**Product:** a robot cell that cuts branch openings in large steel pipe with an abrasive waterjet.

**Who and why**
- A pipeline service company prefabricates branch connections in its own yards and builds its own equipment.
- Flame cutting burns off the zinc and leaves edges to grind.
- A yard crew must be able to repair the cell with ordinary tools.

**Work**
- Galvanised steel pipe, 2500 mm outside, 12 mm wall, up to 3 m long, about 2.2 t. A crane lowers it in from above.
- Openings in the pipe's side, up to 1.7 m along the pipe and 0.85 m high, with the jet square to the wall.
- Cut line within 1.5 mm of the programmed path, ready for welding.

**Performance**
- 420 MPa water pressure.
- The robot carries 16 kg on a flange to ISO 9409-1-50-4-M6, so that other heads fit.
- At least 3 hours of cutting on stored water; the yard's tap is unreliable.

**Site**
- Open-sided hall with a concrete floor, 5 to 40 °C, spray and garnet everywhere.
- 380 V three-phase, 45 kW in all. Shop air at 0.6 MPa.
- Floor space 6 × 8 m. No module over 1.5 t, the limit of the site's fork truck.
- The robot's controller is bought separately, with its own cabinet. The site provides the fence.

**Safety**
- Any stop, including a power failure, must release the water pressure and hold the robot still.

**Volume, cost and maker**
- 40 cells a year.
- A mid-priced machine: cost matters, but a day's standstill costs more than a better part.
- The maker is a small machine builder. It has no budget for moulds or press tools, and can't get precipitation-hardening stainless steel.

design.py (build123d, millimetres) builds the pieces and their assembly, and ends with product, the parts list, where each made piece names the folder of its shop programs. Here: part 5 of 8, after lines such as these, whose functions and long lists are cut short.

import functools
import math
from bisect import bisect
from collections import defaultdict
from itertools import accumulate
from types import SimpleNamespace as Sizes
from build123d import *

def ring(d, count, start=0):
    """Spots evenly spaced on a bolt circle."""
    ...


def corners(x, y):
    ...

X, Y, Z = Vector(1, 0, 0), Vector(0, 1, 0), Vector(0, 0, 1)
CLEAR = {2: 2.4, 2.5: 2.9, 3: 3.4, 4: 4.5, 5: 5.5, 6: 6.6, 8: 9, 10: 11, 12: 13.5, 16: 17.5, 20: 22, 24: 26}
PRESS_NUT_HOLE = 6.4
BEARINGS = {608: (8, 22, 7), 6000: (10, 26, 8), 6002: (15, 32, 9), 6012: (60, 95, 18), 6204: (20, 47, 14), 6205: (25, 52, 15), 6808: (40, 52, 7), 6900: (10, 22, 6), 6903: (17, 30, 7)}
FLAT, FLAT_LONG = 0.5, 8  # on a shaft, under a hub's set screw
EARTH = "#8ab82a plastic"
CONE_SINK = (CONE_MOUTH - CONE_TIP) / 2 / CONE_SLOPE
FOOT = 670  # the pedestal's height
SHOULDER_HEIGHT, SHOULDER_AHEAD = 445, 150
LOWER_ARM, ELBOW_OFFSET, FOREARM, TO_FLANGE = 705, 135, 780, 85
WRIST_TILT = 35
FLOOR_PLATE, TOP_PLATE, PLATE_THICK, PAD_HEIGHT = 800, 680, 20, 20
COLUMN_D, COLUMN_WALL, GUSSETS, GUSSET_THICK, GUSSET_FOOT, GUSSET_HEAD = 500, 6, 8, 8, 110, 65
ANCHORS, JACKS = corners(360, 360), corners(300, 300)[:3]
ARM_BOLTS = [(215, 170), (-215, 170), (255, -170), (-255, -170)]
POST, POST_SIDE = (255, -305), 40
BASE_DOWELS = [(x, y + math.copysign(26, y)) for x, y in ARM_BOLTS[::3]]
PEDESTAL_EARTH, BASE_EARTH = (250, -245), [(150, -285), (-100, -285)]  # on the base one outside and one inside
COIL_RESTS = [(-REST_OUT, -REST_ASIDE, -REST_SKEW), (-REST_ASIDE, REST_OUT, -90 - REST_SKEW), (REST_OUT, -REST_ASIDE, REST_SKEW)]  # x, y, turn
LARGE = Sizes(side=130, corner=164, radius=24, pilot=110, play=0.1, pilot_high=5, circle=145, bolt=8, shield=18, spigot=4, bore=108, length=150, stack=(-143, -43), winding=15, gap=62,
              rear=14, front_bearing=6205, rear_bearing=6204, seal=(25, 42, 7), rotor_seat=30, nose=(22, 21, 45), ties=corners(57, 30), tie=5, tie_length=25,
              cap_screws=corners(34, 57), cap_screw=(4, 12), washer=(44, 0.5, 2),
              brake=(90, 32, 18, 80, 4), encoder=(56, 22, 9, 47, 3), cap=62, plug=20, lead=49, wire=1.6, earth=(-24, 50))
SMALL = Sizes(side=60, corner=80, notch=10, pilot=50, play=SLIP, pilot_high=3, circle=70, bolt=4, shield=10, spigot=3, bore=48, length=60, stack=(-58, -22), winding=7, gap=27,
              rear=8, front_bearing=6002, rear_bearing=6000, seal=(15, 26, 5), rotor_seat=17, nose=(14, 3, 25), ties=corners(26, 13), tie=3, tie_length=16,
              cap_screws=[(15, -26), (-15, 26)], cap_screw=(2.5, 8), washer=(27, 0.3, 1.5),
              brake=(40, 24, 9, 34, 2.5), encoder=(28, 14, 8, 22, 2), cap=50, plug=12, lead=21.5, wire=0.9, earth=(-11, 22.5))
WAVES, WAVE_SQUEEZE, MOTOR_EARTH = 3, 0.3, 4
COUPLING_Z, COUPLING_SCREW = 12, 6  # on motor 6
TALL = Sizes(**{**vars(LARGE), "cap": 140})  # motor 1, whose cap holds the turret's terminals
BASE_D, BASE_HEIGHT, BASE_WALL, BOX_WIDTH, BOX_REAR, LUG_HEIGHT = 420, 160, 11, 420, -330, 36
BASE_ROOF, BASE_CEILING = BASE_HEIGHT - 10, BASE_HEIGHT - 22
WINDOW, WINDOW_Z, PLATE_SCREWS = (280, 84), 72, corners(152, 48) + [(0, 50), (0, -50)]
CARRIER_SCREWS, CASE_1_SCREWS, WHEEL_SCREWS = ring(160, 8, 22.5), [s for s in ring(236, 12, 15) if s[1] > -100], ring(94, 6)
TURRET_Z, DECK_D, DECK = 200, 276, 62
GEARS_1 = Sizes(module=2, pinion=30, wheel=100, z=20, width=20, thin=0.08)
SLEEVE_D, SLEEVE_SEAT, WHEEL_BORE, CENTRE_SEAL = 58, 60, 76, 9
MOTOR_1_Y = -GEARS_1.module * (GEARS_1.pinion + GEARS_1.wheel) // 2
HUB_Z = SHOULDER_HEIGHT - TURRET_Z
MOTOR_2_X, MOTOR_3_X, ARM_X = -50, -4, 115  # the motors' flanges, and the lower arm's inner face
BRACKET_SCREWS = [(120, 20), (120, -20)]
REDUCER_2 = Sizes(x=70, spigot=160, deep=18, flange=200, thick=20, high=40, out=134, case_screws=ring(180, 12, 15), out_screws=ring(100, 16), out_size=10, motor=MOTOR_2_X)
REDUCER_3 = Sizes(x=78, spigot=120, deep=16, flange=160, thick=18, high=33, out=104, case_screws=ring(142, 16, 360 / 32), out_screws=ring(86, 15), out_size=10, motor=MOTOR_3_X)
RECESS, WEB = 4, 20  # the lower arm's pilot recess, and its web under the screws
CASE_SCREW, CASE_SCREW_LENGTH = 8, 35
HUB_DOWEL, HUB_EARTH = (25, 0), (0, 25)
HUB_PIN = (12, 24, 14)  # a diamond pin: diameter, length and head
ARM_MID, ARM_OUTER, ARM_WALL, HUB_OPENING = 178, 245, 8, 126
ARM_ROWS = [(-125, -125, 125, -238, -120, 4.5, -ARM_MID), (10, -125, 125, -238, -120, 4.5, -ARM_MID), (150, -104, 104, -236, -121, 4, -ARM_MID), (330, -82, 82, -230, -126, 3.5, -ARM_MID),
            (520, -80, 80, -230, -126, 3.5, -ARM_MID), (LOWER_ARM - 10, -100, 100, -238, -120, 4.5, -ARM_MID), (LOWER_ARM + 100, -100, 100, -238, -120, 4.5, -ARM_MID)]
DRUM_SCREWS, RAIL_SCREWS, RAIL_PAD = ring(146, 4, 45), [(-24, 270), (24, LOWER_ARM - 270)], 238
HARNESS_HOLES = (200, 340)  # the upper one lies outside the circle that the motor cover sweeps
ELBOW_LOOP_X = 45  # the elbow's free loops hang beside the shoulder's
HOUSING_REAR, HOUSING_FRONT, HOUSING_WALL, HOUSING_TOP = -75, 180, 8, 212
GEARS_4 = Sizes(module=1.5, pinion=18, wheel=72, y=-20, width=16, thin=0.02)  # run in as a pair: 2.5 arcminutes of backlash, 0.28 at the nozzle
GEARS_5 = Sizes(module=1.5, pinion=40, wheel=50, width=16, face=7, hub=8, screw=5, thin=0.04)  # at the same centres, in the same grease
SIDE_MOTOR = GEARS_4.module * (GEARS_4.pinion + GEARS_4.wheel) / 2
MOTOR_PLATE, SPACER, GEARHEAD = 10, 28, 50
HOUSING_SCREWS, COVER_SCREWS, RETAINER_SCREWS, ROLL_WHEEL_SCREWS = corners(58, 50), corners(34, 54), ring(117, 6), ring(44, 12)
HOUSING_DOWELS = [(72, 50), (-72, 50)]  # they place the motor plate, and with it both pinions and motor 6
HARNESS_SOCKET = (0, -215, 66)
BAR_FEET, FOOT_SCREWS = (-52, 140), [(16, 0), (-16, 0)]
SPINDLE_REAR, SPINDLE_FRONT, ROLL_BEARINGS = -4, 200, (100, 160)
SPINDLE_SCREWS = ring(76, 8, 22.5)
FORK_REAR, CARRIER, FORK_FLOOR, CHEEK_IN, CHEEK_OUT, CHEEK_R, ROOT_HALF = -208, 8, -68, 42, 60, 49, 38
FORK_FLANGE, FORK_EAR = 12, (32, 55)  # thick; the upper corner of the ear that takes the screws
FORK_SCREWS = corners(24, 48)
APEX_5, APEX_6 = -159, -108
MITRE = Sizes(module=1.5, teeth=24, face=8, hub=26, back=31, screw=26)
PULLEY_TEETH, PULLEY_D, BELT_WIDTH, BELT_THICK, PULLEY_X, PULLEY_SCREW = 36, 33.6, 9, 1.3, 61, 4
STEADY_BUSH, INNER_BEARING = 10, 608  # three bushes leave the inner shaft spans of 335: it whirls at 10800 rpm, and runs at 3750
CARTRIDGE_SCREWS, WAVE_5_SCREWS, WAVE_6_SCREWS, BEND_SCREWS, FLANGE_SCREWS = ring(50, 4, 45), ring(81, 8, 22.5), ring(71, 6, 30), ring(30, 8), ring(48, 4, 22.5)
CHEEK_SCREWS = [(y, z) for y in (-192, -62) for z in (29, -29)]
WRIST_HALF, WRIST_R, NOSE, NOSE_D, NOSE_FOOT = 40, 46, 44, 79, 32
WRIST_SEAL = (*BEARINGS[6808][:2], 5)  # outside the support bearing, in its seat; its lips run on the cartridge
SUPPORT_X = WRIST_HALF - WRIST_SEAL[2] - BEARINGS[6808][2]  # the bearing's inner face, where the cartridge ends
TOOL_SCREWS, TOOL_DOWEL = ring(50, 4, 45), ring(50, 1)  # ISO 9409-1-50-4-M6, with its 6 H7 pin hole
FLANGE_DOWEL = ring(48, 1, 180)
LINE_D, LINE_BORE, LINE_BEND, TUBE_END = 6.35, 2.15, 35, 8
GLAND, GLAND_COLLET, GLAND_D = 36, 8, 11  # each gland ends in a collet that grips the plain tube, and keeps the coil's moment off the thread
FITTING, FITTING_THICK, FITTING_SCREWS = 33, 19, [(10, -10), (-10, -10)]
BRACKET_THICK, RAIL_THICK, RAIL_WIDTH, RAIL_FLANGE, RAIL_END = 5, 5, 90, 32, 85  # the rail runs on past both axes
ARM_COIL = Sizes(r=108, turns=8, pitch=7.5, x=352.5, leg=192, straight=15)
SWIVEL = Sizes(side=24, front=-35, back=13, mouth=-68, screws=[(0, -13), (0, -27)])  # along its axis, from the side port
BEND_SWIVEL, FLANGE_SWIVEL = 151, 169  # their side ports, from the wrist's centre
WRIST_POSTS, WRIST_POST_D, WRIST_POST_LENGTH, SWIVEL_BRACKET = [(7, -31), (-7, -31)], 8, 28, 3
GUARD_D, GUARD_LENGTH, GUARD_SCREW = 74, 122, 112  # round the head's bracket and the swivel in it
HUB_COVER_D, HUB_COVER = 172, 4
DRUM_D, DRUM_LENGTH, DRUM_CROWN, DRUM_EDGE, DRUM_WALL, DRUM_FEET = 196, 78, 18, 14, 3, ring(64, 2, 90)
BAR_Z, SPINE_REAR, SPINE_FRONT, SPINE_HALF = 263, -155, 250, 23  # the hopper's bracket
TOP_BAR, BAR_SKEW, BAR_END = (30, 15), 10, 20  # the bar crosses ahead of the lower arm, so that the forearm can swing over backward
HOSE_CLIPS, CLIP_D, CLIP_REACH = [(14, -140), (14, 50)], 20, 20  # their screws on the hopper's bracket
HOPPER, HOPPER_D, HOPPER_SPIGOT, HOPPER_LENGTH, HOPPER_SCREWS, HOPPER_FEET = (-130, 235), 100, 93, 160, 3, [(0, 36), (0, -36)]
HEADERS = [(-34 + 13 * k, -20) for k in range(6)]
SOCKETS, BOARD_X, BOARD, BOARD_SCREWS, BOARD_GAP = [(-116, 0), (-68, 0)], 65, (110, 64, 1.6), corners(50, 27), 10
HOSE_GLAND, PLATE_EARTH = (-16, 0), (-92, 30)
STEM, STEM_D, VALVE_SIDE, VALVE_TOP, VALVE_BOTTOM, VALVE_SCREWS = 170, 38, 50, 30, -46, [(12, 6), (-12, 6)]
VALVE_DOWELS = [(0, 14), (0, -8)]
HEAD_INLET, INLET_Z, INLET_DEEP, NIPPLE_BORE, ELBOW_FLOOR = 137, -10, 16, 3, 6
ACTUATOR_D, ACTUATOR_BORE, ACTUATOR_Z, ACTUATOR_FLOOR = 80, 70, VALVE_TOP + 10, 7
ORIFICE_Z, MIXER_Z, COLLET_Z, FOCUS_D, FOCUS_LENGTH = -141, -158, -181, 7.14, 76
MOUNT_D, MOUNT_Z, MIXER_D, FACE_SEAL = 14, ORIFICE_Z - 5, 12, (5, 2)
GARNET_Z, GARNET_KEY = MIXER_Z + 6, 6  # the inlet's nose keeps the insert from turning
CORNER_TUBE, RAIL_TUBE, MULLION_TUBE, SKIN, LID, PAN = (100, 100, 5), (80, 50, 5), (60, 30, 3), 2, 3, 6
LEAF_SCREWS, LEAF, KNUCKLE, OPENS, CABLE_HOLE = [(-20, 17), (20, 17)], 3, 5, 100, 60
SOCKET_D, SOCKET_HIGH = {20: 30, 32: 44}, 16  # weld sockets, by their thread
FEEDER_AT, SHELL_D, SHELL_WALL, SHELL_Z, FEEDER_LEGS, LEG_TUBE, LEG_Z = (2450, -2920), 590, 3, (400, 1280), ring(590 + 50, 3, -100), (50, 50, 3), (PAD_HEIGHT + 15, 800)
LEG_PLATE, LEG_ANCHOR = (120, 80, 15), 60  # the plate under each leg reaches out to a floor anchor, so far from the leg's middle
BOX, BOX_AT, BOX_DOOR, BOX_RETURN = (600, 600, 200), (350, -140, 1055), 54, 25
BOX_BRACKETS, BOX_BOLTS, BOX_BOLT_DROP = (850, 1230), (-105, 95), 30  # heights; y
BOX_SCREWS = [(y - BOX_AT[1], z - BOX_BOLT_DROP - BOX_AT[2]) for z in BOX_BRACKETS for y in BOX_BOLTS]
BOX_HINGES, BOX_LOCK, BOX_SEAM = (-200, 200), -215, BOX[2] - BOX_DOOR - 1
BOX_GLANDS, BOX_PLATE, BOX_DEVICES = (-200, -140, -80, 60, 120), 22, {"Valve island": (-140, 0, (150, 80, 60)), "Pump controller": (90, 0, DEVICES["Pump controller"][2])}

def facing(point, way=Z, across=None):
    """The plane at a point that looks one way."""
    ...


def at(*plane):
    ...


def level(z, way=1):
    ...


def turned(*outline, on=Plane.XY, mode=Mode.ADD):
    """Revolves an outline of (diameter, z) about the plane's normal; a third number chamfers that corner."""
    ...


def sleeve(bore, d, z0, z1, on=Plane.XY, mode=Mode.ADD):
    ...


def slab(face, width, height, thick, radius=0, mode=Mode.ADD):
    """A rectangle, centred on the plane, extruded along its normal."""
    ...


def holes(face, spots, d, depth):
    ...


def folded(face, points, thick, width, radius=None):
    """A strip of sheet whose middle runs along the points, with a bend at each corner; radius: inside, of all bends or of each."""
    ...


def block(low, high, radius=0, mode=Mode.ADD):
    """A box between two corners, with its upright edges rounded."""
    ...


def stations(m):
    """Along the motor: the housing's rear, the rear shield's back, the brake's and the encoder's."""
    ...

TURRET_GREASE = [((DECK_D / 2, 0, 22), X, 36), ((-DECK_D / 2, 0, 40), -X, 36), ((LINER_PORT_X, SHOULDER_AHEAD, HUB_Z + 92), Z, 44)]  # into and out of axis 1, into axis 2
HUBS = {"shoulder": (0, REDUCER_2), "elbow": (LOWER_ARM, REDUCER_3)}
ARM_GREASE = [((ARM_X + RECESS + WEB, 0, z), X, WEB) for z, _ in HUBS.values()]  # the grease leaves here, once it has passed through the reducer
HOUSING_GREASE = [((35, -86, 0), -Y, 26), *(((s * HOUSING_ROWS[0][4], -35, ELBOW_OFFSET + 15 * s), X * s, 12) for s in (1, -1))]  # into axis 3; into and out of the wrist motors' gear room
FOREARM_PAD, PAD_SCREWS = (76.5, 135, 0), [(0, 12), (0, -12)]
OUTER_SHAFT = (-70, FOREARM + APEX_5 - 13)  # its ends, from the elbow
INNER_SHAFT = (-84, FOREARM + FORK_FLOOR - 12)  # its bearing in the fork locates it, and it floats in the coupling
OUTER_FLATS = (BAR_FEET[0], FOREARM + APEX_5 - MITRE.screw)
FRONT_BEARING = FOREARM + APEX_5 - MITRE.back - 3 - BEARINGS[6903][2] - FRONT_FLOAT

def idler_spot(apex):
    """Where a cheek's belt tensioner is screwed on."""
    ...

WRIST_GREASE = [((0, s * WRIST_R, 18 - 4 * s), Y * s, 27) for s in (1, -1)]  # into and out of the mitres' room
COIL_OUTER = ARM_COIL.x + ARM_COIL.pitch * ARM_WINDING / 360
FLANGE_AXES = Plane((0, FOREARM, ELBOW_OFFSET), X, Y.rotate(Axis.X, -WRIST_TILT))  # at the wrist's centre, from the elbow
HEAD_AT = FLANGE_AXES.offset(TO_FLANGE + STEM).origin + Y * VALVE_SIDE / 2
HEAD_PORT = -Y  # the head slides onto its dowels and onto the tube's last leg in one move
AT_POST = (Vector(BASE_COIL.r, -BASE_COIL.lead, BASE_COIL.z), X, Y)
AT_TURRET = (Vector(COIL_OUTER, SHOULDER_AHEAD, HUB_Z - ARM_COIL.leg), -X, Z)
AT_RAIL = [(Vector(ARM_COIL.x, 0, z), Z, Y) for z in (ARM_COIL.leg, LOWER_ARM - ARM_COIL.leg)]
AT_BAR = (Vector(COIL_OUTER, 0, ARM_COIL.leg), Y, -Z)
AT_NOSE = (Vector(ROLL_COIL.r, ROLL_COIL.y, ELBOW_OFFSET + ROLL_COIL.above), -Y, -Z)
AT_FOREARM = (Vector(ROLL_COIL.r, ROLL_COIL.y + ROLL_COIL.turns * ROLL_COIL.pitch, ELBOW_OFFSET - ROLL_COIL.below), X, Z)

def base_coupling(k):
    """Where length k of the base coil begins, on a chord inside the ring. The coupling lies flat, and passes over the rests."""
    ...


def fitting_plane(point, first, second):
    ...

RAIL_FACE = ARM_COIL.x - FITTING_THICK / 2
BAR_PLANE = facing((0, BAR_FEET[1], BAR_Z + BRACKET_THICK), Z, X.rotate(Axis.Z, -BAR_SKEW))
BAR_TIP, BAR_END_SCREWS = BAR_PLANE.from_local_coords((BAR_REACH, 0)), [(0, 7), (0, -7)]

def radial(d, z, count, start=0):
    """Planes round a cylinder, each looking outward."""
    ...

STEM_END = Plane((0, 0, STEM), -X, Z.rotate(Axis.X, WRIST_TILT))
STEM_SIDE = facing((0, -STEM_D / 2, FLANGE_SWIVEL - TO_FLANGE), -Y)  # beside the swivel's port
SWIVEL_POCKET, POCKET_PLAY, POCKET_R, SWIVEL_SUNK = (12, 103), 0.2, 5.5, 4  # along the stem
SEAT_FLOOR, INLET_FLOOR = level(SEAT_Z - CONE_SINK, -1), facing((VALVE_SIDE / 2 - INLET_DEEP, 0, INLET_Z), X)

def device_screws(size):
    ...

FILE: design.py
def make_weld_socket(size):
    d = SOCKET_D[size]
    with BuildPart() as socket:
        turned((size, -6), (d, -6), (d, 0), (d + 6, 0), (d + 6, SOCKET_HIGH, 1), (size, SOCKET_HIGH))
    return socket.part


def make_leg_plate():
    """It reaches outward from under the leg to its floor anchor."""
    length, width, thick = LEG_PLATE
    with BuildPart() as foot:
        slab(facing((length / 4, 0, -thick)), length, width, thick, 6)
        holes(level(0), [(LEG_ANCHOR, 0)], CLEAR[20], thick)
    return foot.part


def make_outlet_valve():
    with BuildPart() as valve:
        turned((16, -14), (32, -14, 1), (32, 0), (46, 0), (46, 40), (70, 50), (70, 130), (46, 140), (46, 170), (26, 170), (26, 200), (16, 200))
        sleeve(0, 44, 20, 70, facing((0, 0, 90), X))
    return valve.part


def make_filling_valve():
    with BuildPart() as valve:
        turned((22, -14), (32, -14, 1), (32, 0), (60, 0), (60, 10), (50, 10), (50, 80), (70, 100), (70, 108), (0, 108), (0, 70), (22, 70))
        holes(facing((25, 0, 45), X), [(0, 0)], 20, 50)
    return valve.part


def make_air_valve(up, down):
    """Screws into a socket along z; its body stands along x."""
    with BuildPart() as valve:
        turned((0, -14), (20, -14, 1), (20, 0), (30, 0), (30, 40), (0, 40))
        turned((0, -down[1]), (down[0], -down[1], 4), (down[0], 24), (up[0], 24), (up[0], up[1], 3), (0, up[1]), on=facing((0, 0, 10 + down[0] / 2), X))
    return valve.part


def make_valve_lever():
    with BuildPart() as lever:
        slab(facing((36, 0, 28), X), 14, 26, 105, 4)
    return lever.part


BOX_THREADS = [(x + a, y + b) for x, y, size in BOX_DEVICES.values() for a, b in device_screws(size)]
BOX_SIDE = facing((BOX[0] / 2, 0, BOX_SEAM), X, -Y)


def box_hinge_screws(way):
    return [(y + a, way * b) for y in BOX_HINGES for a, b in LEAF_SCREWS]


def make_box_bracket():
    """From the feeder's axis; its edge is welded to the shell."""
    t, x, (y0, y1) = BRACKET_THICK, BOX_AT[0], (BOX_BOLTS[0] - 20, BOX_BOLTS[1] + 20)
    with BuildPart() as bracket:
        folded(facing(Y * y1, -Y), [(SHELL_D / 3, t / 2), (x - t / 2, t / 2), (x - t / 2, -BOX_BOLT_DROP - 18)], t, y1 - y0)
        holes(level(t), [(0, 0)], SHELL_D, t)
        holes(facing((x, 0, -BOX_BOLT_DROP), X), [(y, 0) for y in BOX_BOLTS], 6, t)
    return bracket.part


def make_control_box():
    """Back and sides, with a return at each side for the door."""
    x, z, high = (BOX[0] - SKIN) / 2, BOX_SEAM - 1 - SKIN / 2, BOX[1] - 2 * SKIN
    half = [(BOX[0] / 2 - BOX_RETURN, z), (x, z), (x, SKIN / 2)]
    with BuildPart() as box:
        folded(facing(Y * high / 2, -Y), half + [(-a, b) for a, b in half[::-1]], SKIN, high)
        holes(level(SKIN), BOX_SCREWS, CLEAR[6], SKIN)
        holes(BOX_SIDE, box_hinge_screws(1), PRESS_NUT_HOLE, SKIN)
    return box.part


def make_box_end(glands=()):
    """Roof or floor; it reaches on over the door's edge."""
    with BuildPart() as end:
        block((-BOX[0] / 2, 0, 0), (BOX[0] / 2, BOX[2], SKIN), 2 * SKIN)
        holes(level(SKIN), [(x, 90) for x in glands], 20.5, SKIN)
    return end.part


def make_box_plate():
    """A hat section on the box's back, for the devices."""
    half = [(95, 1.5 * SKIN), (75, 1.5 * SKIN), (75, BOX_PLATE - SKIN / 2)]
    with BuildPart() as hat:
        folded(facing(X * -240, X), half + [(-a, b) for a, b in half[::-1]], SKIN, 480)
        holes(level(BOX_PLATE), BOX_THREADS, PRESS_NUT_HOLE, SKIN)
    return hat.part


def make_box_door():
    x, high = (BOX[0] - SKIN) / 2, BOX[1] - 2 * SKIN - 2
    half = [(x, BOX[2] - BOX_DOOR), (x, BOX[2] - SKIN / 2)]
    with BuildPart() as door:
        folded(facing(Y * high / 2, -Y), half + [(-a, b) for a, b in half[::-1]], SKIN, high)
        holes(level(BOX[2]), [(BOX_LOCK, 0)], 20.5, SKIN)
        holes(BOX_SIDE, box_hinge_screws(-1), PRESS_NUT_HOLE, SKIN)
    return door.part


# Where each copy stands, what it moves with, and the order in which it is fitted

places, bodies, joins, cables = defaultdict(list), defaultdict(list, frame=[]), [], []


class Bench:
    """A group that is built aside. Places and ways are in the group's own frame; a way of 1 or -1 is along the copy's own z."""

    def __init__(self, name, origin=Location(), moves_with="frame"):
        self.name, self.origin, self.body, self.steps = name, origin, moves_with, []

    def point(self, *spot):
        return (self.origin * Pos(*spot)).position

    def way(self, way, place=Location()):
        return ((self.origin * place * Pos(Z * way)).position - (self.origin * place).position) if way in (1, -1) else self.point(*way) - self.point(0, 0, 0)

    def copy(self, piece, place=Location(), on=None):
        places[piece].append(self.origin * place)
        bodies[on or self.body].append(name := f"{piece}-{len(places[piece])}")
        return name

    def step(self, names, way=None, travel=0, place=Location(), **how):
        self.steps.append({"put": names, **({"from": self.way(way, place), "travel": travel} if way else {}), **how})
        return names

    def put(self, piece, place=Location(), way=None, travel=0, on=None, join=None, **how):
        name, = self.step([self.copy(piece, place, on)], way, travel, place, **how)
        if join:
            joins.extend([name, other, join[0]] for other in join[1:])
        return name

    def several(self, piece, face, spots, travel, on=None, join=None, way=1):
        names = self.step([self.copy(piece, face.location * Pos(*spot), on) for spot in spots], way, travel, face.location)
        if join:
            joins.extend([name, other, join[0]] for name in names for other in join[1:])
        return names

    def screws(self, size, length, face, spots, on=None, kind="Screw"):
        return self.several(f"{kind} M{size}x{length}", face, spots, length + 5, on)

    def dowels(self, d, length, proud, face, spots, into, on=None, kind="Dowel"):
        """Pins that are pressed into a face, and stand so far proud of it."""
        self.several(f"{kind} {d}x{length}", face.offset(proud - length), spots, length + 5, on, ("press", into))

    def grease_plugs(self, ports):
        for point, way, _ in ports:
            self.put("Grease plug", facing(point, way).offset(-0.5).location, 1, 15)

    def press_nuts(self, sheet, face, spots):
        self.several("Press nut M5", face, spots, 8, join=("press", sheet))

    def feet(self, piece, size, spots, under):
        """Levelling feet, each with its lock nut against what it carries."""
        for k, spot in enumerate(spots):
            foot = self.inside(f"{piece.lower()} {k + 1}", Pos(*spot))
            foot.put(piece)
            foot.put(f"Nut M{size}", at((0, 0, under), -Z), Z, 60)
            self.take(foot, -Z, 40)

    def through_wall(self, piece, size, place, wall, on=None):
        """A threaded part that looks out along its z, with its nut behind the wall."""
        name = self.put(piece, place, 1, 25, on)
        self.put(f"Panel nut M{size}", place * at((0, 0, -wall), -Z), 1, 20, on)
        return name

    def unit(self, parts, place, way=None, travel=0):
        """The parts of one bought unit, each with its body."""
        return self.step([self.copy(piece, place, on) for piece, on in parts.items()], way, travel, place)

    def bearing(self, number, place, turning, way, travel, fixed=None):
        return self.unit({f"Bearing {number} inner ring": turning, f"Bearing {number} outer ring": fixed}, place, way, travel)

    def take(self, group, way=None, travel=0, **how):
        self.steps.append({"group": group.name, "steps": group.steps})
        self.step(["@" + group.name], way, travel, **how)

    def fitter(self, origin, moves_with):
        """A bench in another frame whose steps go on in this one's order."""
        bench = Bench(self.name, origin, moves_with)
        bench.steps = self.steps
        return bench

    def inside(self, name, place=Location(), moves_with=None):
        return Bench(name, self.origin * place, moves_with or self.body)

    def via(self, spot, way, on=None):
        """A point of a cable's way."""
        return [on or self.body, self.point(*spot), self.way(Vector(way).normalized())]

    def run(self, *corners, bend=60):
        """The points of a cable's way past these corners."""
        legs = list(zip(map(Vector, corners), map(Vector, corners[1:])))
        back = lambda a, b: (b - a).normalized() * min(bend, 0.45 * (b - a).length)
        return [self.via(spot, b - a) for k, (a, b) in enumerate(legs) for spot in (a + back(a, b) * (k > 0), b - back(a, b) * (k < len(legs) - 1))]

    def bent(self, radius, *corners):
        """The points of a stiff hose's or a tube's way past these corners, in arcs of one radius."""
        corners = [Vector(spot) for spot in corners]
        ways = [(b - a).normalized() for a, b in zip(corners, corners[1:])]
        backs = [0, *(radius * math.tan(math.radians(u.get_angle(v) / 2)) for u, v in zip(ways, ways[1:])), 0]
        return [self.via(spot, way) for k, way in enumerate(ways) for spot in (corners[k] + way * backs[k], corners[k + 1] - way * backs[k + 1])]


def cable(d, finish, *through):
    cables.append({"d": d, "finish": finish, "through": list(through)})


def copies(piece, shape):
    return [place * shape for place in places[piece]]


def made(folder, material, finish=None, **more):
    return {"folder": folder, "material": material, "finish": finish or material, **more}


def bought(name, grams, finish="steel", material="steel", **more):
    return {"bought": name, "grams": grams, "finish": finish, "material": material, **more}


def bearing(number, ring):
    other = {6012: ("angular contact ball bearing 7012, 60 x 95 x 18", 130, 290), 6808: ("ball bearing 6808, 40 x 52 x 7", 12, 21)}.get(number)
    return bought(other[0], other[1 if ring == "inner" else 2]) if other else {"bought": f"BEARING {number}"}


def hinge(name, on, point, axis, **more):
    return {"name": name, "type": "hinge", "on": on, "moves": name, "at": point, "axis": axis, **more}


def servo(parent, name, m, place, rotor):
    """Builds a motor aside; its flange is at the place, and its shaft looks along +z. Gives the bench and the shaft's name."""
    motor, size = parent.inside(name, place), "Small" if m is SMALL else "Large"
    rear, back, brake, encoder = stations(m)
    housing = motor.put(f"{size} motor housing")
    motor.put(f"{size} stator", way=1, travel=m.length, join=("glue", housing))
    rear_shield = motor.put(f"{size} rear shield", way=-1, travel=20)
    motor.screws(m.tie, m.tie_length, level(back, -1), m.ties)
    motor.put(f"{size} lead bush", Pos(0, m.lead, back), -1, 20, join=("glue", rear_shield))
    spindle = motor.inside(name + " rotor", moves_with=rotor)
    shaft = spindle.put(f"{size} motor shaft")
    spindle.put(f"{size} rotor", way=-1, travel=-encoder, join=("press", shaft))
    for number, z, way in ((m.rear_bearing, rear + m.spigot - BEARINGS[m.rear_bearing][2], -1), (m.front_bearing, -m.shield - m.spigot, 1)):
        inner, outer = spindle.bearing(number, Pos(0, 0, z), rotor, way, 90, motor.body)
        joins.extend([[inner, shaft, "press"]] + [[outer, rear_shield, "press"]] * (way < 0))
    motor.take(spindle, Z, -encoder)
    front = motor.inside(name + " front")
    shield = front.put(f"{size} front shield")
    front.put(f"{size} shaft seal", Pos(0, 0, BEARINGS[m.front_bearing][2] + 1 - m.shield - m.spigot), -1, 30, join=("press", shield))
    front.put(f"{size} wave washer", Pos(0, 0, BEARINGS[m.front_bearing][2] - m.shield - m.spigot), -1, 30, join=("press", shield))
    motor.take(front, Z, 75)
    motor.screws(m.tie, m.tie_length, level(-m.tie - 1), m.ties)
    for part, face, screws, length in (("brake", brake, ring(m.brake[3], 2), (m.brake[4], 30 if m is SMALL else 45)), ("encoder", encoder, ring(m.encoder[3], 2, 90), (m.encoder[4], 20 if m is SMALL else 30))):
        _, hub = motor.unit({f"{size} {part}": None, f"{size} {part} hub": rotor}, Location(), -1, 60)
        joins.append([hub, shaft, "press" if part == "brake" else "glue"])
        motor.screws(*length, level(face, -1), screws)
    motor.put("Motor earth screw", at((*m.earth, back), -Z), 1, 60)
    if m is SMALL:
        close_motor(motor, m, "Small motor cap", m.cap)
    return motor, shaft


def close_motor(motor, m, piece, travel):
    """A motor's cap, with its socket and wires."""
    size = "Small" if m is SMALL else "Large"
    rear, back, brake, encoder = stations(m)
    cap = motor.put(piece, way=-1, travel=travel)
    motor.screws(*m.cap_screw, level(back - m.tie, -1), m.cap_screws)
    socket = back - m.cap + m.plug + 3
    motor.put(f"{size} motor plug", at((0, m.side / 2, socket), Y, Z), 1, 20, join=("glue", cap))
    pin = lambda x: motor.via((x, m.side / 2 - 0.45 * m.plug, socket), -Y)
    for x, y in ring(1.2 * m.wire, 3, 30):  # the three phases
        cable(m.wire, "black rubber", pin(2 * x), motor.via((x, m.lead + y, brake + 4), Z), motor.via((x, m.lead + y, rear + m.spigot), Z), motor.via((x, (m.gap + m.bore) / 4 - m.wire + y, m.stack[0] - m.winding), Z))
    cable(1.5 * m.wire, EARTH, pin(-m.plug / 3), motor.via((*m.earth, brake + 4), Z), motor.via((*m.earth, back - MOTOR_EARTH), Z))
    cable(2 * m.wire, "grey rubber", pin(m.plug / 4), motor.via((m.plug / 4, (m.brake[0] + m.encoder[0]) / 4, brake), Z))
    cable(2 * m.wire, "grey rubber", pin(-m.plug / 4), motor.via((0, m.encoder[0] / 2, encoder + 4), -Y))
    motor.lead = motor.via((0, m.side / 2 + 1.2 * m.plug, socket + 1.8 * m.plug), -Z)


def mount(parent, motor, m, place, travel, length, cap=None):
    """Screws a motor on; a large one then gets its cap."""
    parent.take(motor, Plane(place).z_dir * -1, travel)
    parent.several(f"Screw M{m.bolt}x{length}", Plane(place * at((0, 0, -m.shield), -Z)), ring(m.circle, 4, 45), length + 5 + (m.length + m.rear) * bool(cap))
    if cap:
        motor.steps = parent.steps
        close_motor(motor, m, cap, 250)


def set_screw(bench, place, hub_z, bore, on=None, travel=12):
    """It bears on the shaft's flat."""
    bench.put("Set screw M4x5", place * at((bore / 2 - FLAT + 5, 0, hub_z), X), 1, travel, on)


def big_joint(link, axis, r, hub, output):
    """Reducer and motor of the shoulder or the elbow; hub is the plane on the axis at x = 0."""
    link.unit({f"Reducer {axis} case": None, f"Reducer {axis} output": output}, hub.offset(r.x).location, 1, 40)
    link.screws(CASE_SCREW, CASE_SCREW_LENGTH, hub.offset(r.x + r.thick), r.case_screws)
    link.dowels(*HUB_PIN, hub.offset(ARM_X + RECESS), [HUB_DOWEL], f"Reducer {axis} output-1", output, "Diamond pin")
    place = hub.offset(r.motor).location * Rot(0, 0, 90 if axis == 2 else 180)
    motor, shaft = servo(link, f"motor {axis}", LARGE, place, f"rotor {axis}")
    motor.put(f"Reducer {axis} input gear", way=1, travel=30, on=f"rotor {axis}", join=("press", shaft))
    mount(link, motor, LARGE, place, 160, 35, "Large motor cap" if axis == 2 else "Elbow hood")
    return motor


def cartridge(wrist, name, place, turning, mesh=0):
    """A cross shaft in its cartridge, with its mitre gear; the place is where the mitres' cones meet, and the mate lies mesh degrees from its x. Gives the cartridge's name and the shaft's place."""
    unit = wrist.inside(name, place)
    shaft = unit.inside(name + " shaft", moves_with=turning)
    spun = Rot(0, 0, (mesh + 180 / MITRE.teeth) % (360 / MITRE.teeth))
    pin = shaft.put("Cross shaft", spun)
    rings = [shaft.bearing(6900, Pos(0, 0, z), turning, way, 35, unit.body) for z, way in ((52, 1), (33, -1))]
    housing = unit.put("Cartridge")
    unit.take(shaft, -Z, 55)
    joins.extend(join for inner, outer in rings for join in ([inner, pin, "press"], [outer, housing, "press"]))
    unit.put("Mitre gear", spun, -1, 25, turning)
    set_screw(unit, spun, MITRE.screw, 10, turning)
    wrist.take(unit, Plane(place).z_dir, 55)
    wrist.screws(4, 12, Plane(place).offset(CHEEK_OUT), CARTRIDGE_SCREWS)
    return housing, place * spun


def pulley(bench, place, turning):
    bench.put("Pulley", place, 1, 25, turning)
    set_screw(bench, place, PULLEY_SCREW, 10, turning, 30)


def build_pedestal(cell):
    stand = cell.inside("pedestal")
    plate = stand.put("Floor plate", Pos(0, 0, PAD_HEIGHT))
    column = stand.put("Column", Pos(0, 0, PAD_HEIGHT + PLATE_THICK), 1, 30, join=("weld", plate))
    gussets = [stand.put("Gusset", Rot(0, 0, 360 * k / GUSSETS) * at((COLUMN_D / 2, 0, PAD_HEIGHT + PLATE_THICK), -Y), Z, 620, join=("weld", plate, column)) for k in range(GUSSETS)]
    top = stand.put("Top plate", Pos(0, 0, FOOT), 1, 30, join=("weld", column, *gussets))
    post = stand.put("Line post", Pos(*POST, FOOT), 1, 20, join=("weld", top))
    stand.put("Post arm", way=1, travel=20, join=("weld", post))
    for x, y, turn in COIL_RESTS:
        stand.put("Coil rest", Pos(x, y, FOOT) * Rot(0, 0, turn), 1, 20, join=("weld", top))
    stand.dowels(10, 32, 16, level(FOOT), BASE_DOWELS, top)
    stand.put("Earth screw", Pos(*PEDESTAL_EARTH, FOOT), 1, 20)
    cell.several("Anchor", level(0), ANCHORS, 80)
    cell.take(stand, Z, 80)
    for spot in ANCHORS:
        cell.put("Nut M20", Pos(*spot, PAD_HEIGHT + PLATE_THICK), path=[Z * 35, Vector(spot) / 2])
    cell.several("Eye bolt", level(FOOT), JACKS, 30)


def build_turret(cell):
    foot = cell.inside("base and turret", Pos(0, 0, FOOT))
    turret = foot.inside("turret", Pos(0, 0, TURRET_Z), "turret")
    casting = turret.put("Turret")
    gearing = turret.inside("reducer 1")
    gearing.unit({"Reducer 1 case": None, "Reducer 1 carrier": "frame", "Reducer 1 input": "centre wheel"}, Pos(0, 0, BASE_HEIGHT - TURRET_Z))
    wheel = gearing.put("Centre wheel", Pos(0, 0, GEARS_1.z), 1, 20, "centre wheel")
    gearing.screws(6, 30, level(GEARS_1.z + GEARS_1.width), WHEEL_SCREWS, "centre wheel")
    gearing.put("Centre seal", Pos(0, 0, GEARS_1.z + GEARS_1.width - CENTRE_SEAL), 1, 20, "centre wheel", ("press", wheel))
    turret.take(gearing, -Z, 60)
    turret.screws(8, 40, level(-28, -1), [(x, -y) for x, y in CASE_1_SCREWS])
    turret.put("Cable sleeve", Pos(0, 0, DECK + 6), 1, 120, join=("glue", casting))
    turret.put("Grease liner", at((0, SHOULDER_AHEAD, HUB_Z), X), 1, 130, join=("glue", casting))
    turret.grease_plugs(TURRET_GREASE)
    foot.take(turret)
    foot.put("Base", way=-1, travel=30)
    foot.screws(10, 35, level(BASE_HEIGHT - 20, -1), CARRIER_SCREWS)
    for spot, z, way in zip(BASE_EARTH, (BASE_ROOF, BASE_CEILING), (Z, -Z)):
        foot.put("Earth screw", at((*spot, z), way), 1, 20)
    return foot

def build_wrist(upper):
    """The fork with its gearing and both long shafts; the bench's origin is the wrist's centre."""
    wrist = upper.inside("wrist", Pos(0, FOREARM, ELBOW_OFFSET), "roll")
    elbow, tilted = at((0, -FOREARM, 0), Y), Rot(-90 - WRIST_TILT, 0, 0)
    fork = wrist.put("Fork")
    shafts = wrist.inside("drive shafts")
    tube = shafts.put("Outer shaft", elbow * Rot(0, 0, -90), on="shaft 5")
    rear, front = OUTER_SHAFT
    for z, way, travel in (((rear + front - STEADY_BUSH) / 2, -1, 360), (rear, -1, 20), (front - STEADY_BUSH, 1, 20)):
        shafts.put("Steady bush", elbow * Pos(0, 0, z), way, travel, "shaft 5", ("glue", tube))
    inner, _ = shafts.bearing(6903, elbow * Pos(0, 0, FRONT_BEARING), "shaft 5", 1, 35)
    joins.append([inner, tube, "press"])
    shafts.put("Shaft carrier", at((0, FORK_REAR, 0), Y), 1, 55)
    for piece, apex, bore, turning, flat in (("Hollow mitre gear", APEX_5, 17, "shaft 5", Z), ("Mitre gear", APEX_6, 10, "shaft 6", X)):
        if turning == "shaft 6":
            shafts.put("Inner shaft", elbow, -1, 820, turning)
        shafts.put(piece, place := at((0, apex, 0), -Y, flat), -1, 70, turning)
        set_screw(shafts, place, MITRE.screw, bore, turning)
    inner, outer = shafts.bearing(INNER_BEARING, elbow * Pos(0, 0, INNER_SHAFT[1] - BEARINGS[INNER_BEARING][2]), "shaft 6", 1, 20)
    joins.extend([[outer, fork, "glue"], [inner, "Inner shaft-1", "press"]])
    wrist.take(shafts, -Y, 140)
    hand = wrist.inside("wrist body", tilted, "bend")
    housing = hand.put("Wrist body")
    support, outer = hand.bearing(6808, at(X * -SUPPORT_X, -X), "roll", 1, 20)
    joins.append([outer, housing, "press"])
    hand.put("Wrist seal", at(X * (WRIST_SEAL[2] - WRIST_HALF), -X), 1, 15, join=("press", housing))
    hand.grease_plugs(WRIST_GREASE)
    wrist.take(hand, Y, 130)
    side = at((0, 0, 0), X)
    wrist.step([wrist.copy("Bend reducer case", side), wrist.copy("Bend reducer output", tilted * side, "bend"), wrist.copy("Bend wave generator", side, "wave 5")], X, 30)
    wrist.screws(4, 16, facing((CHEEK_OUT, 0, 0), X), WAVE_5_SCREWS)
    wrist.screws(5, 16, Plane(tilted * at((WRIST_HALF - 10, 0, 0), -X)), BEND_SCREWS, "bend")
    wrist.put("Centre elbow", tilted, on="bend", join=("glue", housing), path=[-X * 15, Plane(tilted).z_dir * -4, -X * 90])
    nose = wrist.inside("flange reducer", tilted, "bend")
    nose.unit({"Flange reducer case": None, "Flange reducer output": "flange", "Flange wave generator": "wave 6"}, Location())
    spun = Rot(0, 0, 180)
    nose.put("Mitre gear", spun, -1, 25, "wave 6")
    set_screw(nose, spun, MITRE.screw, 10, "wave 6")
    wrist.take(nose, Plane(tilted).z_dir, 45)
    wrist.screws(4, 16, Plane(tilted).offset(NOSE + 8), WAVE_6_SCREWS, "bend")
    tool = wrist.inside("tool flange", tilted, "flange")
    tool.dowels(4, 12, 5, level(73, -1), FLANGE_DOWEL, tool.put("Tool flange"))
    wrist.take(tool, Plane(tilted).z_dir, 15)
    wrist.screws(4, 12, Plane(tilted).offset(TO_FLANGE - 6), FLANGE_SCREWS, "flange")
    _, cross_5 = cartridge(wrist, "cartridge 5", at((0, APEX_5, 0), X, -Y), "cross 5")
    _, cross_6 = cartridge(wrist, "cartridge 6", at((0, APEX_6, 0), -X, -Y), "cross 6")
    trunnion, bevel_6 = cartridge(wrist, "wrist cartridge", at((0, 0, 0), -X, -Y), "bevel 6", 180 + WRIST_TILT)
    joins.append([support, trunnion, "press"])
    for way, apex, belt, ends in ((X, APEX_5, "Bend belt", {"cross 5": cross_5, "wave 5": side}), (-X, APEX_6, "Flange belt", {"cross 6": cross_6, "bevel 6": bevel_6})):
        for turning, shaft in ends.items():
            pulley(wrist, shaft * Pos(0, 0, PULLEY_X), turning)
        wrist.put(belt, at(way * (PULLEY_X + 14), way, -Y), in_place="threaded")
        wrist.several("Belt tensioner", facing(way * CHEEK_OUT, way), [idler_spot(apex)], 25)
        wrist.screws(4, 16, facing(way * (CHEEK_OUT + 8), way), [idler_spot(apex)])
    return wrist


def build_upper_arm(cell):
    """The arm housing with axes 3 to 6; the bench's origin is on the elbow's axis."""
    upper = cell.inside("upper arm", Pos(0, SHOULDER_AHEAD, FOOT + SHOULDER_HEIGHT + LOWER_ARM), "elbow")
    along = lambda y, x=0, way=Y: facing((x, y, ELBOW_OFFSET), way)
    casting = upper.put("Arm housing")
    upper.grease_plugs(HOUSING_GREASE)
    upper.dowels(6, 16, 8, along(HOUSING_REAR, way=-Y), HOUSING_DOWELS, casting)
    upper.motor_3 = big_joint(upper, 3, REDUCER_3, facing((0, 0, 0), X), "shoulder")
    roll = upper.inside("spindle", along(0).location)
    spindle = roll.put("Spindle", on="roll")
    front = roll.inside("retainer", Pos(0, 0, HOUSING_FRONT))
    retainer = front.put("Retainer")
    front.put("Spindle seal", Pos(0, 0, 2), 1, 15, join=("press", retainer))
    roll.take(front, -Z, 200)
    for z in ROLL_BEARINGS[::-1]:
        inner, _ = roll.bearing(6012, Pos(0, 0, z), "roll", -1, 190)
        joins.append([inner, spindle, "press"])
        if z == ROLL_BEARINGS[1]:
            roll.put("Bearing spacer", Pos(0, 0, ROLL_BEARINGS[0] + BEARINGS[6012][2]), -1, 175)
    roll.put("Lock nut", Pos(0, 0, ROLL_BEARINGS[0]), -1, 110, "roll")
    upper.take(roll, Y, 195)
    upper.screws(5, 25, along(HOUSING_FRONT + 9), RETAINER_SCREWS)
    upper.put("Forearm", Pos(0, SPINDLE_FRONT, ELBOW_OFFSET), Y, 20, "roll")
    upper.screws(6, 25, along(SPINDLE_FRONT + 17), SPINDLE_SCREWS, "roll")
    upper.put("Roll coil", way=Y, travel=380)
    upper.take(build_wrist(upper), Y, 680)
    for spot in FORK_SCREWS:
        upper.put("Screw M6x30", along(FOREARM + FORK_REAR + FORK_FLANGE).location * Pos(*spot), on="roll", path=[Y * 35, Z * -2 * spot[1]])
    for piece, way in (("Swivel cover", X), ("Cheek cover", -X)):
        upper.put(piece, along(FOREARM, way=way).location, 1, 90, "roll")
        upper.screws(4, 16, along(FOREARM, way=way).offset(CHEEK_OUT + 8), CHEEK_SCREWS, "roll")
    inner, _ = upper.bearing(6903, along(SPINDLE_REAR).location, "shaft 5", -1, 100, "roll")
    joins.append([inner, "Outer shaft-1", "press"])
    upper.put("Roll wheel", along(GEARS_4.y).location, -1, 90, "roll")
    upper.screws(5, 25, along(GEARS_4.y, way=-Y), ROLL_WHEEL_SCREWS, "roll")
    upper.put("Bend wheel", place := at((0, OUTER_FLATS[0] + GEARS_5.screw, ELBOW_OFFSET), -Y, Z), 1, 40, "shaft 5")
    set_screw(upper, place, GEARS_5.screw, 17, "shaft 5")
    drive = upper.inside("wrist motors", along(HOUSING_REAR - MOTOR_PLATE).location)
    drive.put("Motor plate")
    drive.unit({"Gearhead case": None, "Gearhead input": "rotor 4", "Gearhead output": "pinion 4"}, head := Pos(-SIDE_MOTOR, 0, MOTOR_PLATE), 1, 15)
    drive.put("Roll pinion", head * Pos(0, 0, GEARHEAD + 4) * Rot(0, 0, 180 / GEARS_4.pinion), 1, 25, "pinion 4", ("press", "Gearhead output-1"))
    motor, shaft = servo(drive, "motor 4", SMALL, place := Pos(-SIDE_MOTOR, 0, 0), "rotor 4")
    mount(drive, motor, SMALL, place, 35, 30)
    joins.append(["Gearhead input-1", shaft, "press"])
    upper.wrist_motors = [motor]
    motor, shaft = servo(drive, "motor 5", SMALL, place := Pos(SIDE_MOTOR, 0, 0), "rotor 5")
    mount(drive, motor, SMALL, place, 40, 16)
    drive.put("Bend pinion", place * Pos(0, 0, MOTOR_PLATE + 3) * Rot(0, 0, 180 / GEARS_5.pinion), 1, 25, "rotor 5", ("press", shaft))
    upper.wrist_motors.append(motor)
    motor, shaft = servo(drive, "motor 6", SMALL, place := Pos(0, 0, -SPACER) * Rot(0, 0, 180), "shaft 6")  # its plug looks up, away from the harness socket
    motor.put("Coupling", Pos(0, 0, COUPLING_Z), 1, 20, "shaft 6")
    set_screw(motor, Pos(0, 0, COUPLING_Z), COUPLING_SCREW, 14, "shaft 6")
    drive.put("Motor spacer", place, -1, 15)
    mount(drive, motor, SMALL, place, 50, 45)
    upper.wrist_motors.append(motor)
    upper.take(drive, -Y, 90)
    upper.screws(6, 25, along(HOUSING_REAR - MOTOR_PLATE, way=-Y), HOUSING_SCREWS)
    cover = upper.inside("motor cover")
    cover.put("Motor cover")
    cover.through_wall("Harness socket", 32, at(HARNESS_SOCKET, -Z), 11)
    upper.take(cover, -Y, 180)
    upper.screws(4, 16, along(HOUSING_REAR - MOTOR_PLATE - 8, way=-Y), COVER_SCREWS)
    return upper


def build_arm(cell):
    cell.take(build_turret(cell), Z, 40)
    cell.screws(16, 55, level(FOOT + LUG_HEIGHT), ARM_BOLTS)
    coil = cell.inside("base coil")
    coil.put("Lower base coil")
    for k, piece in enumerate(("Middle base coil", "Base coil"), 1):
        spot = base_coupling(k)
        along, out = spot[1] * (GLAND - TUBE_END), spot[2] * 15
        coil.put("Line coupling", fitting_plane(*spot).location, path=[along, -out])
        coil.put(piece, path=[along, out])
    cell.take(coil, Z, 420)
    turret = cell.fitter(Pos(0, 0, FOOT + TURRET_Z), "turret")
    motor, shaft = servo(turret, "motor 1", TALL, place := at((0, MOTOR_1_Y, DECK), -Z, -X), "rotor 1")
    motor.put("Turret pinion", Pos(0, 0, LARGE.nose[1]) * Rot(0, 0, -90 + 180 / GEARS_1.pinion), 1, 30, "rotor 1", ("press", shaft))
    mount(turret, motor, TALL, place, 60, 35, "Tall motor cap")
    motor_2 = big_joint(turret, 2, REDUCER_2, facing((0, SHOULDER_AHEAD, HUB_Z), X), "shoulder")
    lower = cell.fitter(Pos(0, SHOULDER_AHEAD, FOOT + SHOULDER_HEIGHT), "shoulder")
    link = lower.inside("lower arm")
    casting = link.put("Lower arm")
    link.grease_plugs(ARM_GREASE)
    link.several("Earth screw", facing((ARM_X + RECESS + WEB, 0, 0), X), [HUB_EARTH], 20)
    for z, x in zip(HARNESS_HOLES, (ARM_ROWS[2][4], ARM_ROWS[3][4])):
        link.put("Harness bush", at((-x - 0.5, 0, z), -X), 1, 30, join=("press", casting))
    lower.take(link, X, 30)
    lower.screws(10, 35, facing((ARM_X + RECESS + WEB, 0, 0), X), REDUCER_2.out_screws)
    upper = build_upper_arm(cell)
    cell.take(upper, -X, 40)
    lower.screws(10, 35, facing((ARM_X + RECESS + WEB, 0, LOWER_ARM), X), REDUCER_3.out_screws)
    return turret, lower, cell.fitter(upper.origin, "elbow"), [motor, motor_2, upper.motor_3, *upper.wrist_motors]


def fitting(bench, spot, toward, way, piece="Line elbow", on=None):
    """Slides a fitting onto its tube from one way, and screws it down."""
    bench.put(piece, fitting_plane(*spot).location, way, 30, on)
    screw_down(bench, spot, toward, on)


def screw_down(bench, spot, toward, on=None):
    """Screws a fitting to the plate that lies toward."""
    face = fitting_plane(*spot)
    flip = 1 if face.z_dir.dot(toward) < 0 else -1
    bench.screws(5, 25, Plane(face.origin, face.x_dir, -toward).offset(FITTING_THICK / 2), [(x, y * flip) for x, y in FITTING_SCREWS], on)


def build_plug_plate(cell):
    face = facing((0, BOX_REAR, FOOT + WINDOW_Z), -Y)
    cover = cell.inside("plug plate", face.location)
    cover.put("Plug plate")
    for spot in SOCKETS:
        cover.through_wall("Harness socket", 32, Pos(*spot, 4), 4)
    cover.through_wall("Large port", 32, Pos(*HOSE_GLAND, 4), 4)
    cover.put("Earth screw", at(PLATE_EARTH, -Z), 1, 20)
    inside = facing((BOARD_X, 0, 0), -Z)
    cover.several("Board post", inside, BOARD_SCREWS, 10)
    cover.put("Encoder board", inside.offset(BOARD_GAP).location, 1, 10)
    cover.screws(3, 6, inside.offset(BOARD_GAP + BOARD[2]), BOARD_SCREWS)
    cell.take(cover, -Y, 40)
    cell.screws(5, 16, face.offset(4), PLATE_SCREWS)


def build_hopper(bar):
    hopper = bar.inside("hopper", Pos(*HOPPER, BAR_Z + BRACKET_THICK))
    hopper.put("Hopper base")
    hopper.put("Hopper O-ring", Pos(0, 0, 34), in_place="opened")
    hopper.put("Hopper tube", Pos(0, 0, 14), 1, 40)
    hopper.put("Hopper cap", Pos(0, 0, 14 + HOPPER_LENGTH), 1, 25)
    for face in radial(HOPPER_D, 22, HOPPER_SCREWS) + radial(HOPPER_D, 6 + HOPPER_LENGTH, HOPPER_SCREWS):
        hopper.screws(4, 8, face, [(0, 0)], kind="Button screw")
    hopper.put("Hopper inlet", Pos(0, 0, 22 + HOPPER_LENGTH), 1, 20)
    hopper.put("Metering valve", at((0, 0, 0), -Z), 1, 20)
    bar.take(hopper, Z, 140)
    bar.screws(5, 12, facing((*HOPPER, BAR_Z), -Z), HOPPER_FEET)
    return hopper


def build_head(upper):
    head = upper.inside("cutting head", Pos(HEAD_AT), "flange")
    head.put("Valve body")
    head.put("Valve seat", way=-1, travel=30)
    head.put("Delivery tube", Pos(0, 0, ORIFICE_Z), -1, 25)
    head.put("Face seal", way=-1, travel=10)
    for piece in ("Needle seal", "Needle backup ring", "Needle gland"):
        head.put(piece, way=1, travel=25)
    actuator = head.inside("actuator")
    _, piston = actuator.unit({"Valve actuator": None, "Actuator piston": "needle"}, Location())
    actuator.put("Needle", way=-1, travel=25, on="needle", join=("press", piston))
    head.take(actuator, Z, 75)
    nozzle = head.inside("nozzle")
    nozzle.put("Head body")
    nozzle.put("Mixing insert", way=1, travel=45)
    nozzle.put("Orifice", way=1, travel=30)
    for face in radial(MOUNT_D + 2 * 10, ORIFICE_Z - 3, 3):
        nozzle.put("Set screw M3x10", face.location, 1, 15)
    tube = nozzle.put("Focusing tube", way=-1, travel=40)
    nozzle.put("Collet", way=-1, travel=70, join=("press", tube))  # the nut draws it into its taper, and so onto the tube
    nozzle.put("Nozzle nut", way=-1, travel=55)
    nozzle.put("Splash guard", way=-1, travel=30, join=("press", tube))
    nozzle.put("Garnet inlet", at((-17, 0, GARNET_Z), -X), 1, 15)
    head.take(nozzle, -Z, 25)
    head.put("Inlet stem", INLET_FLOOR.offset(-CONE_SINK).location, 1, 25)
    head.put("Head elbow", fitting_plane(Vector(HEAD_INLET, 0, INLET_Z), HEAD_PORT, -X).location, X, 25)
    tilted = Pos(0, FOREARM, ELBOW_OFFSET) * Rot(-90 - WRIST_TILT, 0, 0) * Pos(0, 0, TO_FLANGE)
    stem = upper.inside("head bracket", tilted, "flange")
    bracket = stem.put("Head bracket")
    stem.dowels(6, 16, 7, level(0, -1), TOOL_DOWEL, bracket)
    stem.dowels(4, 12, 5, STEM_END, VALVE_DOWELS, bracket)
    stem.unit({"Swivel body": None, "Swivel spindle": "bend"}, Pos(0, 0, FLANGE_SWIVEL - TO_FLANGE), X, 40)
    stem.screws(4, 8, STEM_SIDE.offset(-SWIVEL_SUNK), SWIVEL.screws, kind="Button screw")
    stem.put("Flange tube", Pos(0, 0, -TO_FLANGE), -1, 55, "bend")
    upper.take(stem, FLANGE_AXES.z_dir, 90)
    upper.screws(6, 16, Plane(tilted).offset(10), TOOL_SCREWS, "flange")
    upper.put("Head tube", way=X, travel=35, on="flange")
    upper.put("Swivel guard", tilted, 1, 200, "flange")
    upper.screws(4, 12, Plane(tilted * at((0, -STEM_D / 2 - 4, GUARD_SCREW), -Y)), [(0, 0)], "flange")
    return head


def build_line(cell, turret, lower, upper):
    """The pressure line from the post to the cutting head, with what carries it."""
    fitting(cell, AT_POST, -Z, -Y)
    turret.put("Turret bracket", way=X, travel=80)
    turret.screws(8, 20, level(DECK + BRACKET_THICK), BRACKET_SCREWS)
    fitting(turret, AT_TURRET, -Y, X)
    for z, _ in HUBS.values():
        lower.put("Hub cover", at((ARM_OUTER, 0, z), X), 1, 20)
        lower.screws(5, 12, facing((ARM_OUTER + HUB_COVER, 0, z), X), DRUM_SCREWS)
    lower.put("Arm coil", at(X * COIL_OUTER, -X, -Z), Z, 30)
    lower.several("Standoff", facing(X * RAIL_PAD, X), RAIL_SCREWS, 20)
    lower.put("Rail", way=Z, travel=30)
    lower.screws(8, 120, facing(X * RAIL_FACE, X), RAIL_SCREWS)
    fitting(lower, AT_RAIL[0], -X, Z, "Line coupling")
    lower.put("Riser", Pos(ARM_COIL.x, 0, 0), 1, 30)
    fitting(lower, AT_RAIL[1], -X, Z, "Line coupling")
    lower.put("Arm coil", at((ARM_COIL.x, 0, LOWER_ARM), X, -Z), Z, 30)
    for z, _ in HUBS.values():
        lower.put("Drum", at((RAIL_FACE, 0, z), X), 1, 100)
        lower.screws(5, 12, facing((RAIL_FACE + 6, 0, z), X), DRUM_FEET)
    upper.several("Bar foot", level(HOUSING_TOP), [(0, y) for y in BAR_FEET], 20)
    line = upper.inside("top line")
    line.put("Top tube")
    for spot in (AT_BAR, AT_NOSE):
        line.put("Line elbow", fitting_plane(*spot).location, -spot[1], 30)
    upper.take(line, Z, 40)
    bar = upper.inside("hopper bracket")
    bar.put("Hopper bracket")
    hopper = build_hopper(bar)
    upper.take(bar, Z, 140)
    upper.screws(6, 65, facing((0, BAR_FEET[0], BAR_Z + BRACKET_THICK)), FOOT_SCREWS)
    bar = upper.inside("top bar")
    bar.put("Bar end")
    bar.put("Top bar", BAR_PLANE.location, 1, 20)
    bar.screws(5, 25, facing(BAR_TIP).offset(TOP_BAR[1]), BAR_END_SCREWS)
    upper.take(bar, Z, 120)
    upper.screws(6, 80, facing(BAR_PLANE.origin).offset(TOP_BAR[1]), FOOT_SCREWS)
    upper.several("Hose clip", level(BAR_Z + BRACKET_THICK), HOSE_CLIPS, 20)
    upper.screws(5, 8, level(BAR_Z + BRACKET_THICK + 2), HOSE_CLIPS, kind="Button screw")
    screw_down(upper, AT_BAR, X)
    screw_down(upper, AT_NOSE, X)
    upper.put("Forearm bracket", way=X, travel=30, on="roll")
    upper.screws(6, 16, facing((FOREARM_PAD[0] + BRACKET_THICK, SPINDLE_FRONT + FOREARM_PAD[1], ELBOW_OFFSET), X), PAD_SCREWS, "roll")
    fitting(upper, AT_FOREARM, Y, -Z, on="roll")
    wrist = upper.fitter(upper.origin * Pos(FLANGE_AXES.origin), "roll")
    wrist.several("Wrist post", facing(X * CHEEK_OUT, X), WRIST_POSTS, 35)
    wrist.put("Swivel bracket", way=X, travel=20)
    wrist.screws(4, 45, facing(X * (CHEEK_OUT + WRIST_POST_LENGTH + SWIVEL_BRACKET), X), WRIST_POSTS)
    swivel = wrist.inside("bend swivel", at((0, 0, 0), X, -Y))
    swivel.unit({"Swivel body": None, "Swivel spindle": "bend"}, Pos(0, 0, BEND_SWIVEL))
    swivel.put("Bend tube", way=-1, travel=35, on="bend")
    swivel.fitter(upper.origin, "roll").put("Forearm tube", way=-Y, travel=35)
    wrist.take(swivel, X, 90)
    wrist.screws(4, 8, facing((BEND_SWIVEL, 0, -SWIVEL.side / 2 - SWIVEL_BRACKET), -Z, Y), SWIVEL.screws, kind="Button screw")
    head = build_head(upper)
    upper.take(head, -HEAD_PORT, 40)
    upper.screws(6, 65, facing(HEAD_AT + Y * VALVE_SIDE / 2, Y, -X), VALVE_SCREWS, "flange")
    return head, hopper


def through_axis_1(cell, turret, x, y):
    """From inside the base up through the sleeve, where the lines twist as the turret turns."""
    return [cell.via((x, y - 70, FOOT + 40 - y), Y), cell.via((x, y, FOOT + 110 - y), Z), turret.via((x, y, DECK + 14), Z)]


def over_axis_2(turret, lower, x, y, u, v):
    """A free loop from the sleeve into the lower arm, 750 long: round the turret's hub the shoulder needs 670 at most. x, y and u, v: the line's place in sleeve and bush."""
    low = HARNESS_HOLES[0] + v
    return [turret.via((x, y, 470), Z), lower.via((x - 10, -75, low + 130), Y), lower.via((x + 20, u, low + 65), (0.3, 0, -1)), lower.via((ARM_X - 10, u, low), X), lower.via((ARM_X + 22, u, low), X)]


def up_the_arm(lower, u, v):
    low, high = HARNESS_HOLES
    x = ARM_MID + 18 - v
    return [lower.via((x, u, low + 60), Z), lower.via((x, u, high - 60), Z), lower.via((ARM_X + 22, u, high - v), -X), lower.via((ARM_X - 10, u, high - v), -X),
            lower.via((ELBOW_LOOP_X - u, -60, high - v), -Y)]


def under_axis_3(lower, u, x, y):
    """A motor cable's free loop, which rises at x, y behind the lower arm and pays out as the elbow folds over"""
    high = HARNESS_HOLES[1]
    return [lower.via((ELBOW_LOOP_X - u, y + 80, high - 50), -Y), lower.via((x, y, high + 30), Z)]


def wire_arm(cell, turret, lower, upper, motors, head, hopper):
    """The harness, from the plug plate through axis 1 to each motor, and the hoses to the head."""
    def from_base(x, y, socket):
        return [cell.via((SOCKETS[socket][0] + x / 2, BOX_REAR + 13, FOOT + WINDOW_Z + y / 2), Y), *through_axis_1(cell, turret, x, y)]

    def to_elbow(x, y, u, v):
        return [*from_base(x, y, 1), *over_axis_2(turret, lower, x, y, u, v), *up_the_arm(lower, u, v)]

    cable(12, "black rubber", *from_base(-8, -14, 0), motors[0].lead)
    cable(14, "black rubber", *from_base(-14, 6, 0), turret.via((-70, 8, 190), (-1, 0, 1)), motors[1].lead)
    cable(10, "black rubber", *to_elbow(12, 14, 11, 0), *under_axis_3(lower, 11, -5, -230), upper.via((-70, -60, -160), (-0.5, 1, 0.7)), motors[2].lead)
    cable(16, "black rubber", *to_elbow(12, -4, -8, 0), *under_axis_3(lower, -8, 55, -300), upper.via(Vector(HARNESS_SOCKET) - Z * 180, Z), upper.via(Vector(HARNESS_SOCKET) - Z * 50, Z))
    socket = Vector(HARNESS_SOCKET) + Z * 17
    for motor, x in zip(motors[3:5], (-1, 1)):
        cable(4, "black rubber", upper.via(socket + (8 * x, 8, 0), (x, 1, 1)), upper.via((36 * x, -165, 90), Y), upper.via((52 * x, -145, 90), X * x), motor.lead)
    cable(4, "black rubber", upper.via(socket - Y * 7, (1, 0, 1.5)), upper.via((26, -222, 95), X), upper.via((42, -222, 112), Z), upper.via((42, -222, 160), Z), upper.via((34, -195, 179), Y), upper.via((17, -178, 179), -X), motors[5].lead)
    # Protective earth: from both sockets to the base, and from there to the plug plate, the lower arm and the pedestal
    stud = Vector(*BASE_EARTH[1], FOOT + BASE_CEILING - 8)
    for (x, z), deep in (*((spot, 13) for spot in SOCKETS), (PLATE_EARTH, 8)):
        cable(4, EARTH, cell.via((x, BOX_REAR + deep, FOOT + WINDOW_Z + z), Y), cell.via(stud, Z))
    cable(4, EARTH, cell.via(stud, -Z), *through_axis_1(cell, turret, -19, -8), *over_axis_2(turret, lower, -19, -8, 10, -11), lower.via((ARM_MID, 10, HARNESS_HOLES[0] - 60), -Z),
          lower.via((ARM_MID, 0, 60), -Z), lower.via((ARM_X + RECESS + WEB + 8, *HUB_EARTH), -X))
    cable(6, EARTH, cell.via((*BASE_EARTH[0], FOOT + BASE_ROOF + 8), (1, 0.3, 0.2)), cell.via((PEDESTAL_EARTH[0] - 20, PEDESTAL_EARTH[1] - 10, FOOT + 120), -Z), cell.via((*PEDESTAL_EARTH, FOOT + 8), -Z))
    cable(4, "grey rubber", cell.via((SOCKETS[1][0] + 10, BOX_REAR + 10, FOOT + WINDOW_Z), Y), cell.via((0, BOX_REAR + 50, FOOT + WINDOW_Z), X), cell.via((BOARD_X - 42, BOX_REAR + 14, FOOT + WINDOW_Z), -Y))
    for k, (x, y) in enumerate(HEADERS):
        header, socket = Vector(BOARD_X + x, BOX_REAR + 14, FOOT + WINDOW_Z - y), Vector(SOCKETS[k > 1][0] - 10 + 4 * k, BOX_REAR + 12, FOOT + WINDOW_Z + 11)
        cable(3, "grey rubber", *cell.run(header, header + Y * (24 + 4 * k), socket + Y * (26 + 4 * k), socket, bend=12))
    # Garnet and air reach the head through a free turn beside the forearm, which pays out over 550 as the wrist winds them round itself
    turn = lambda x: [upper.via((x - 5 * k, 560 + y, 110 + z), (0, -z, y)) for k, (y, z) in enumerate(ring(200, 4, -90) + [(0, -100)])]
    cable(8, "clear", hopper.via((0, 0, -126), -Z), *turn(-125), head.via((-110, -60, GARNET_Z + 15), (0.4, 1, -0.3)), head.via((-39, 0, GARNET_Z), X))
    cable(6, "clear", hopper.via((0, 20, -50), Y), *turn(-135), head.via((-115, -50, ACTUATOR_Z + 6), (0.4, 1, 0)), head.via((-ACTUATOR_D / 2, 0, ACTUATOR_Z + 6), X))
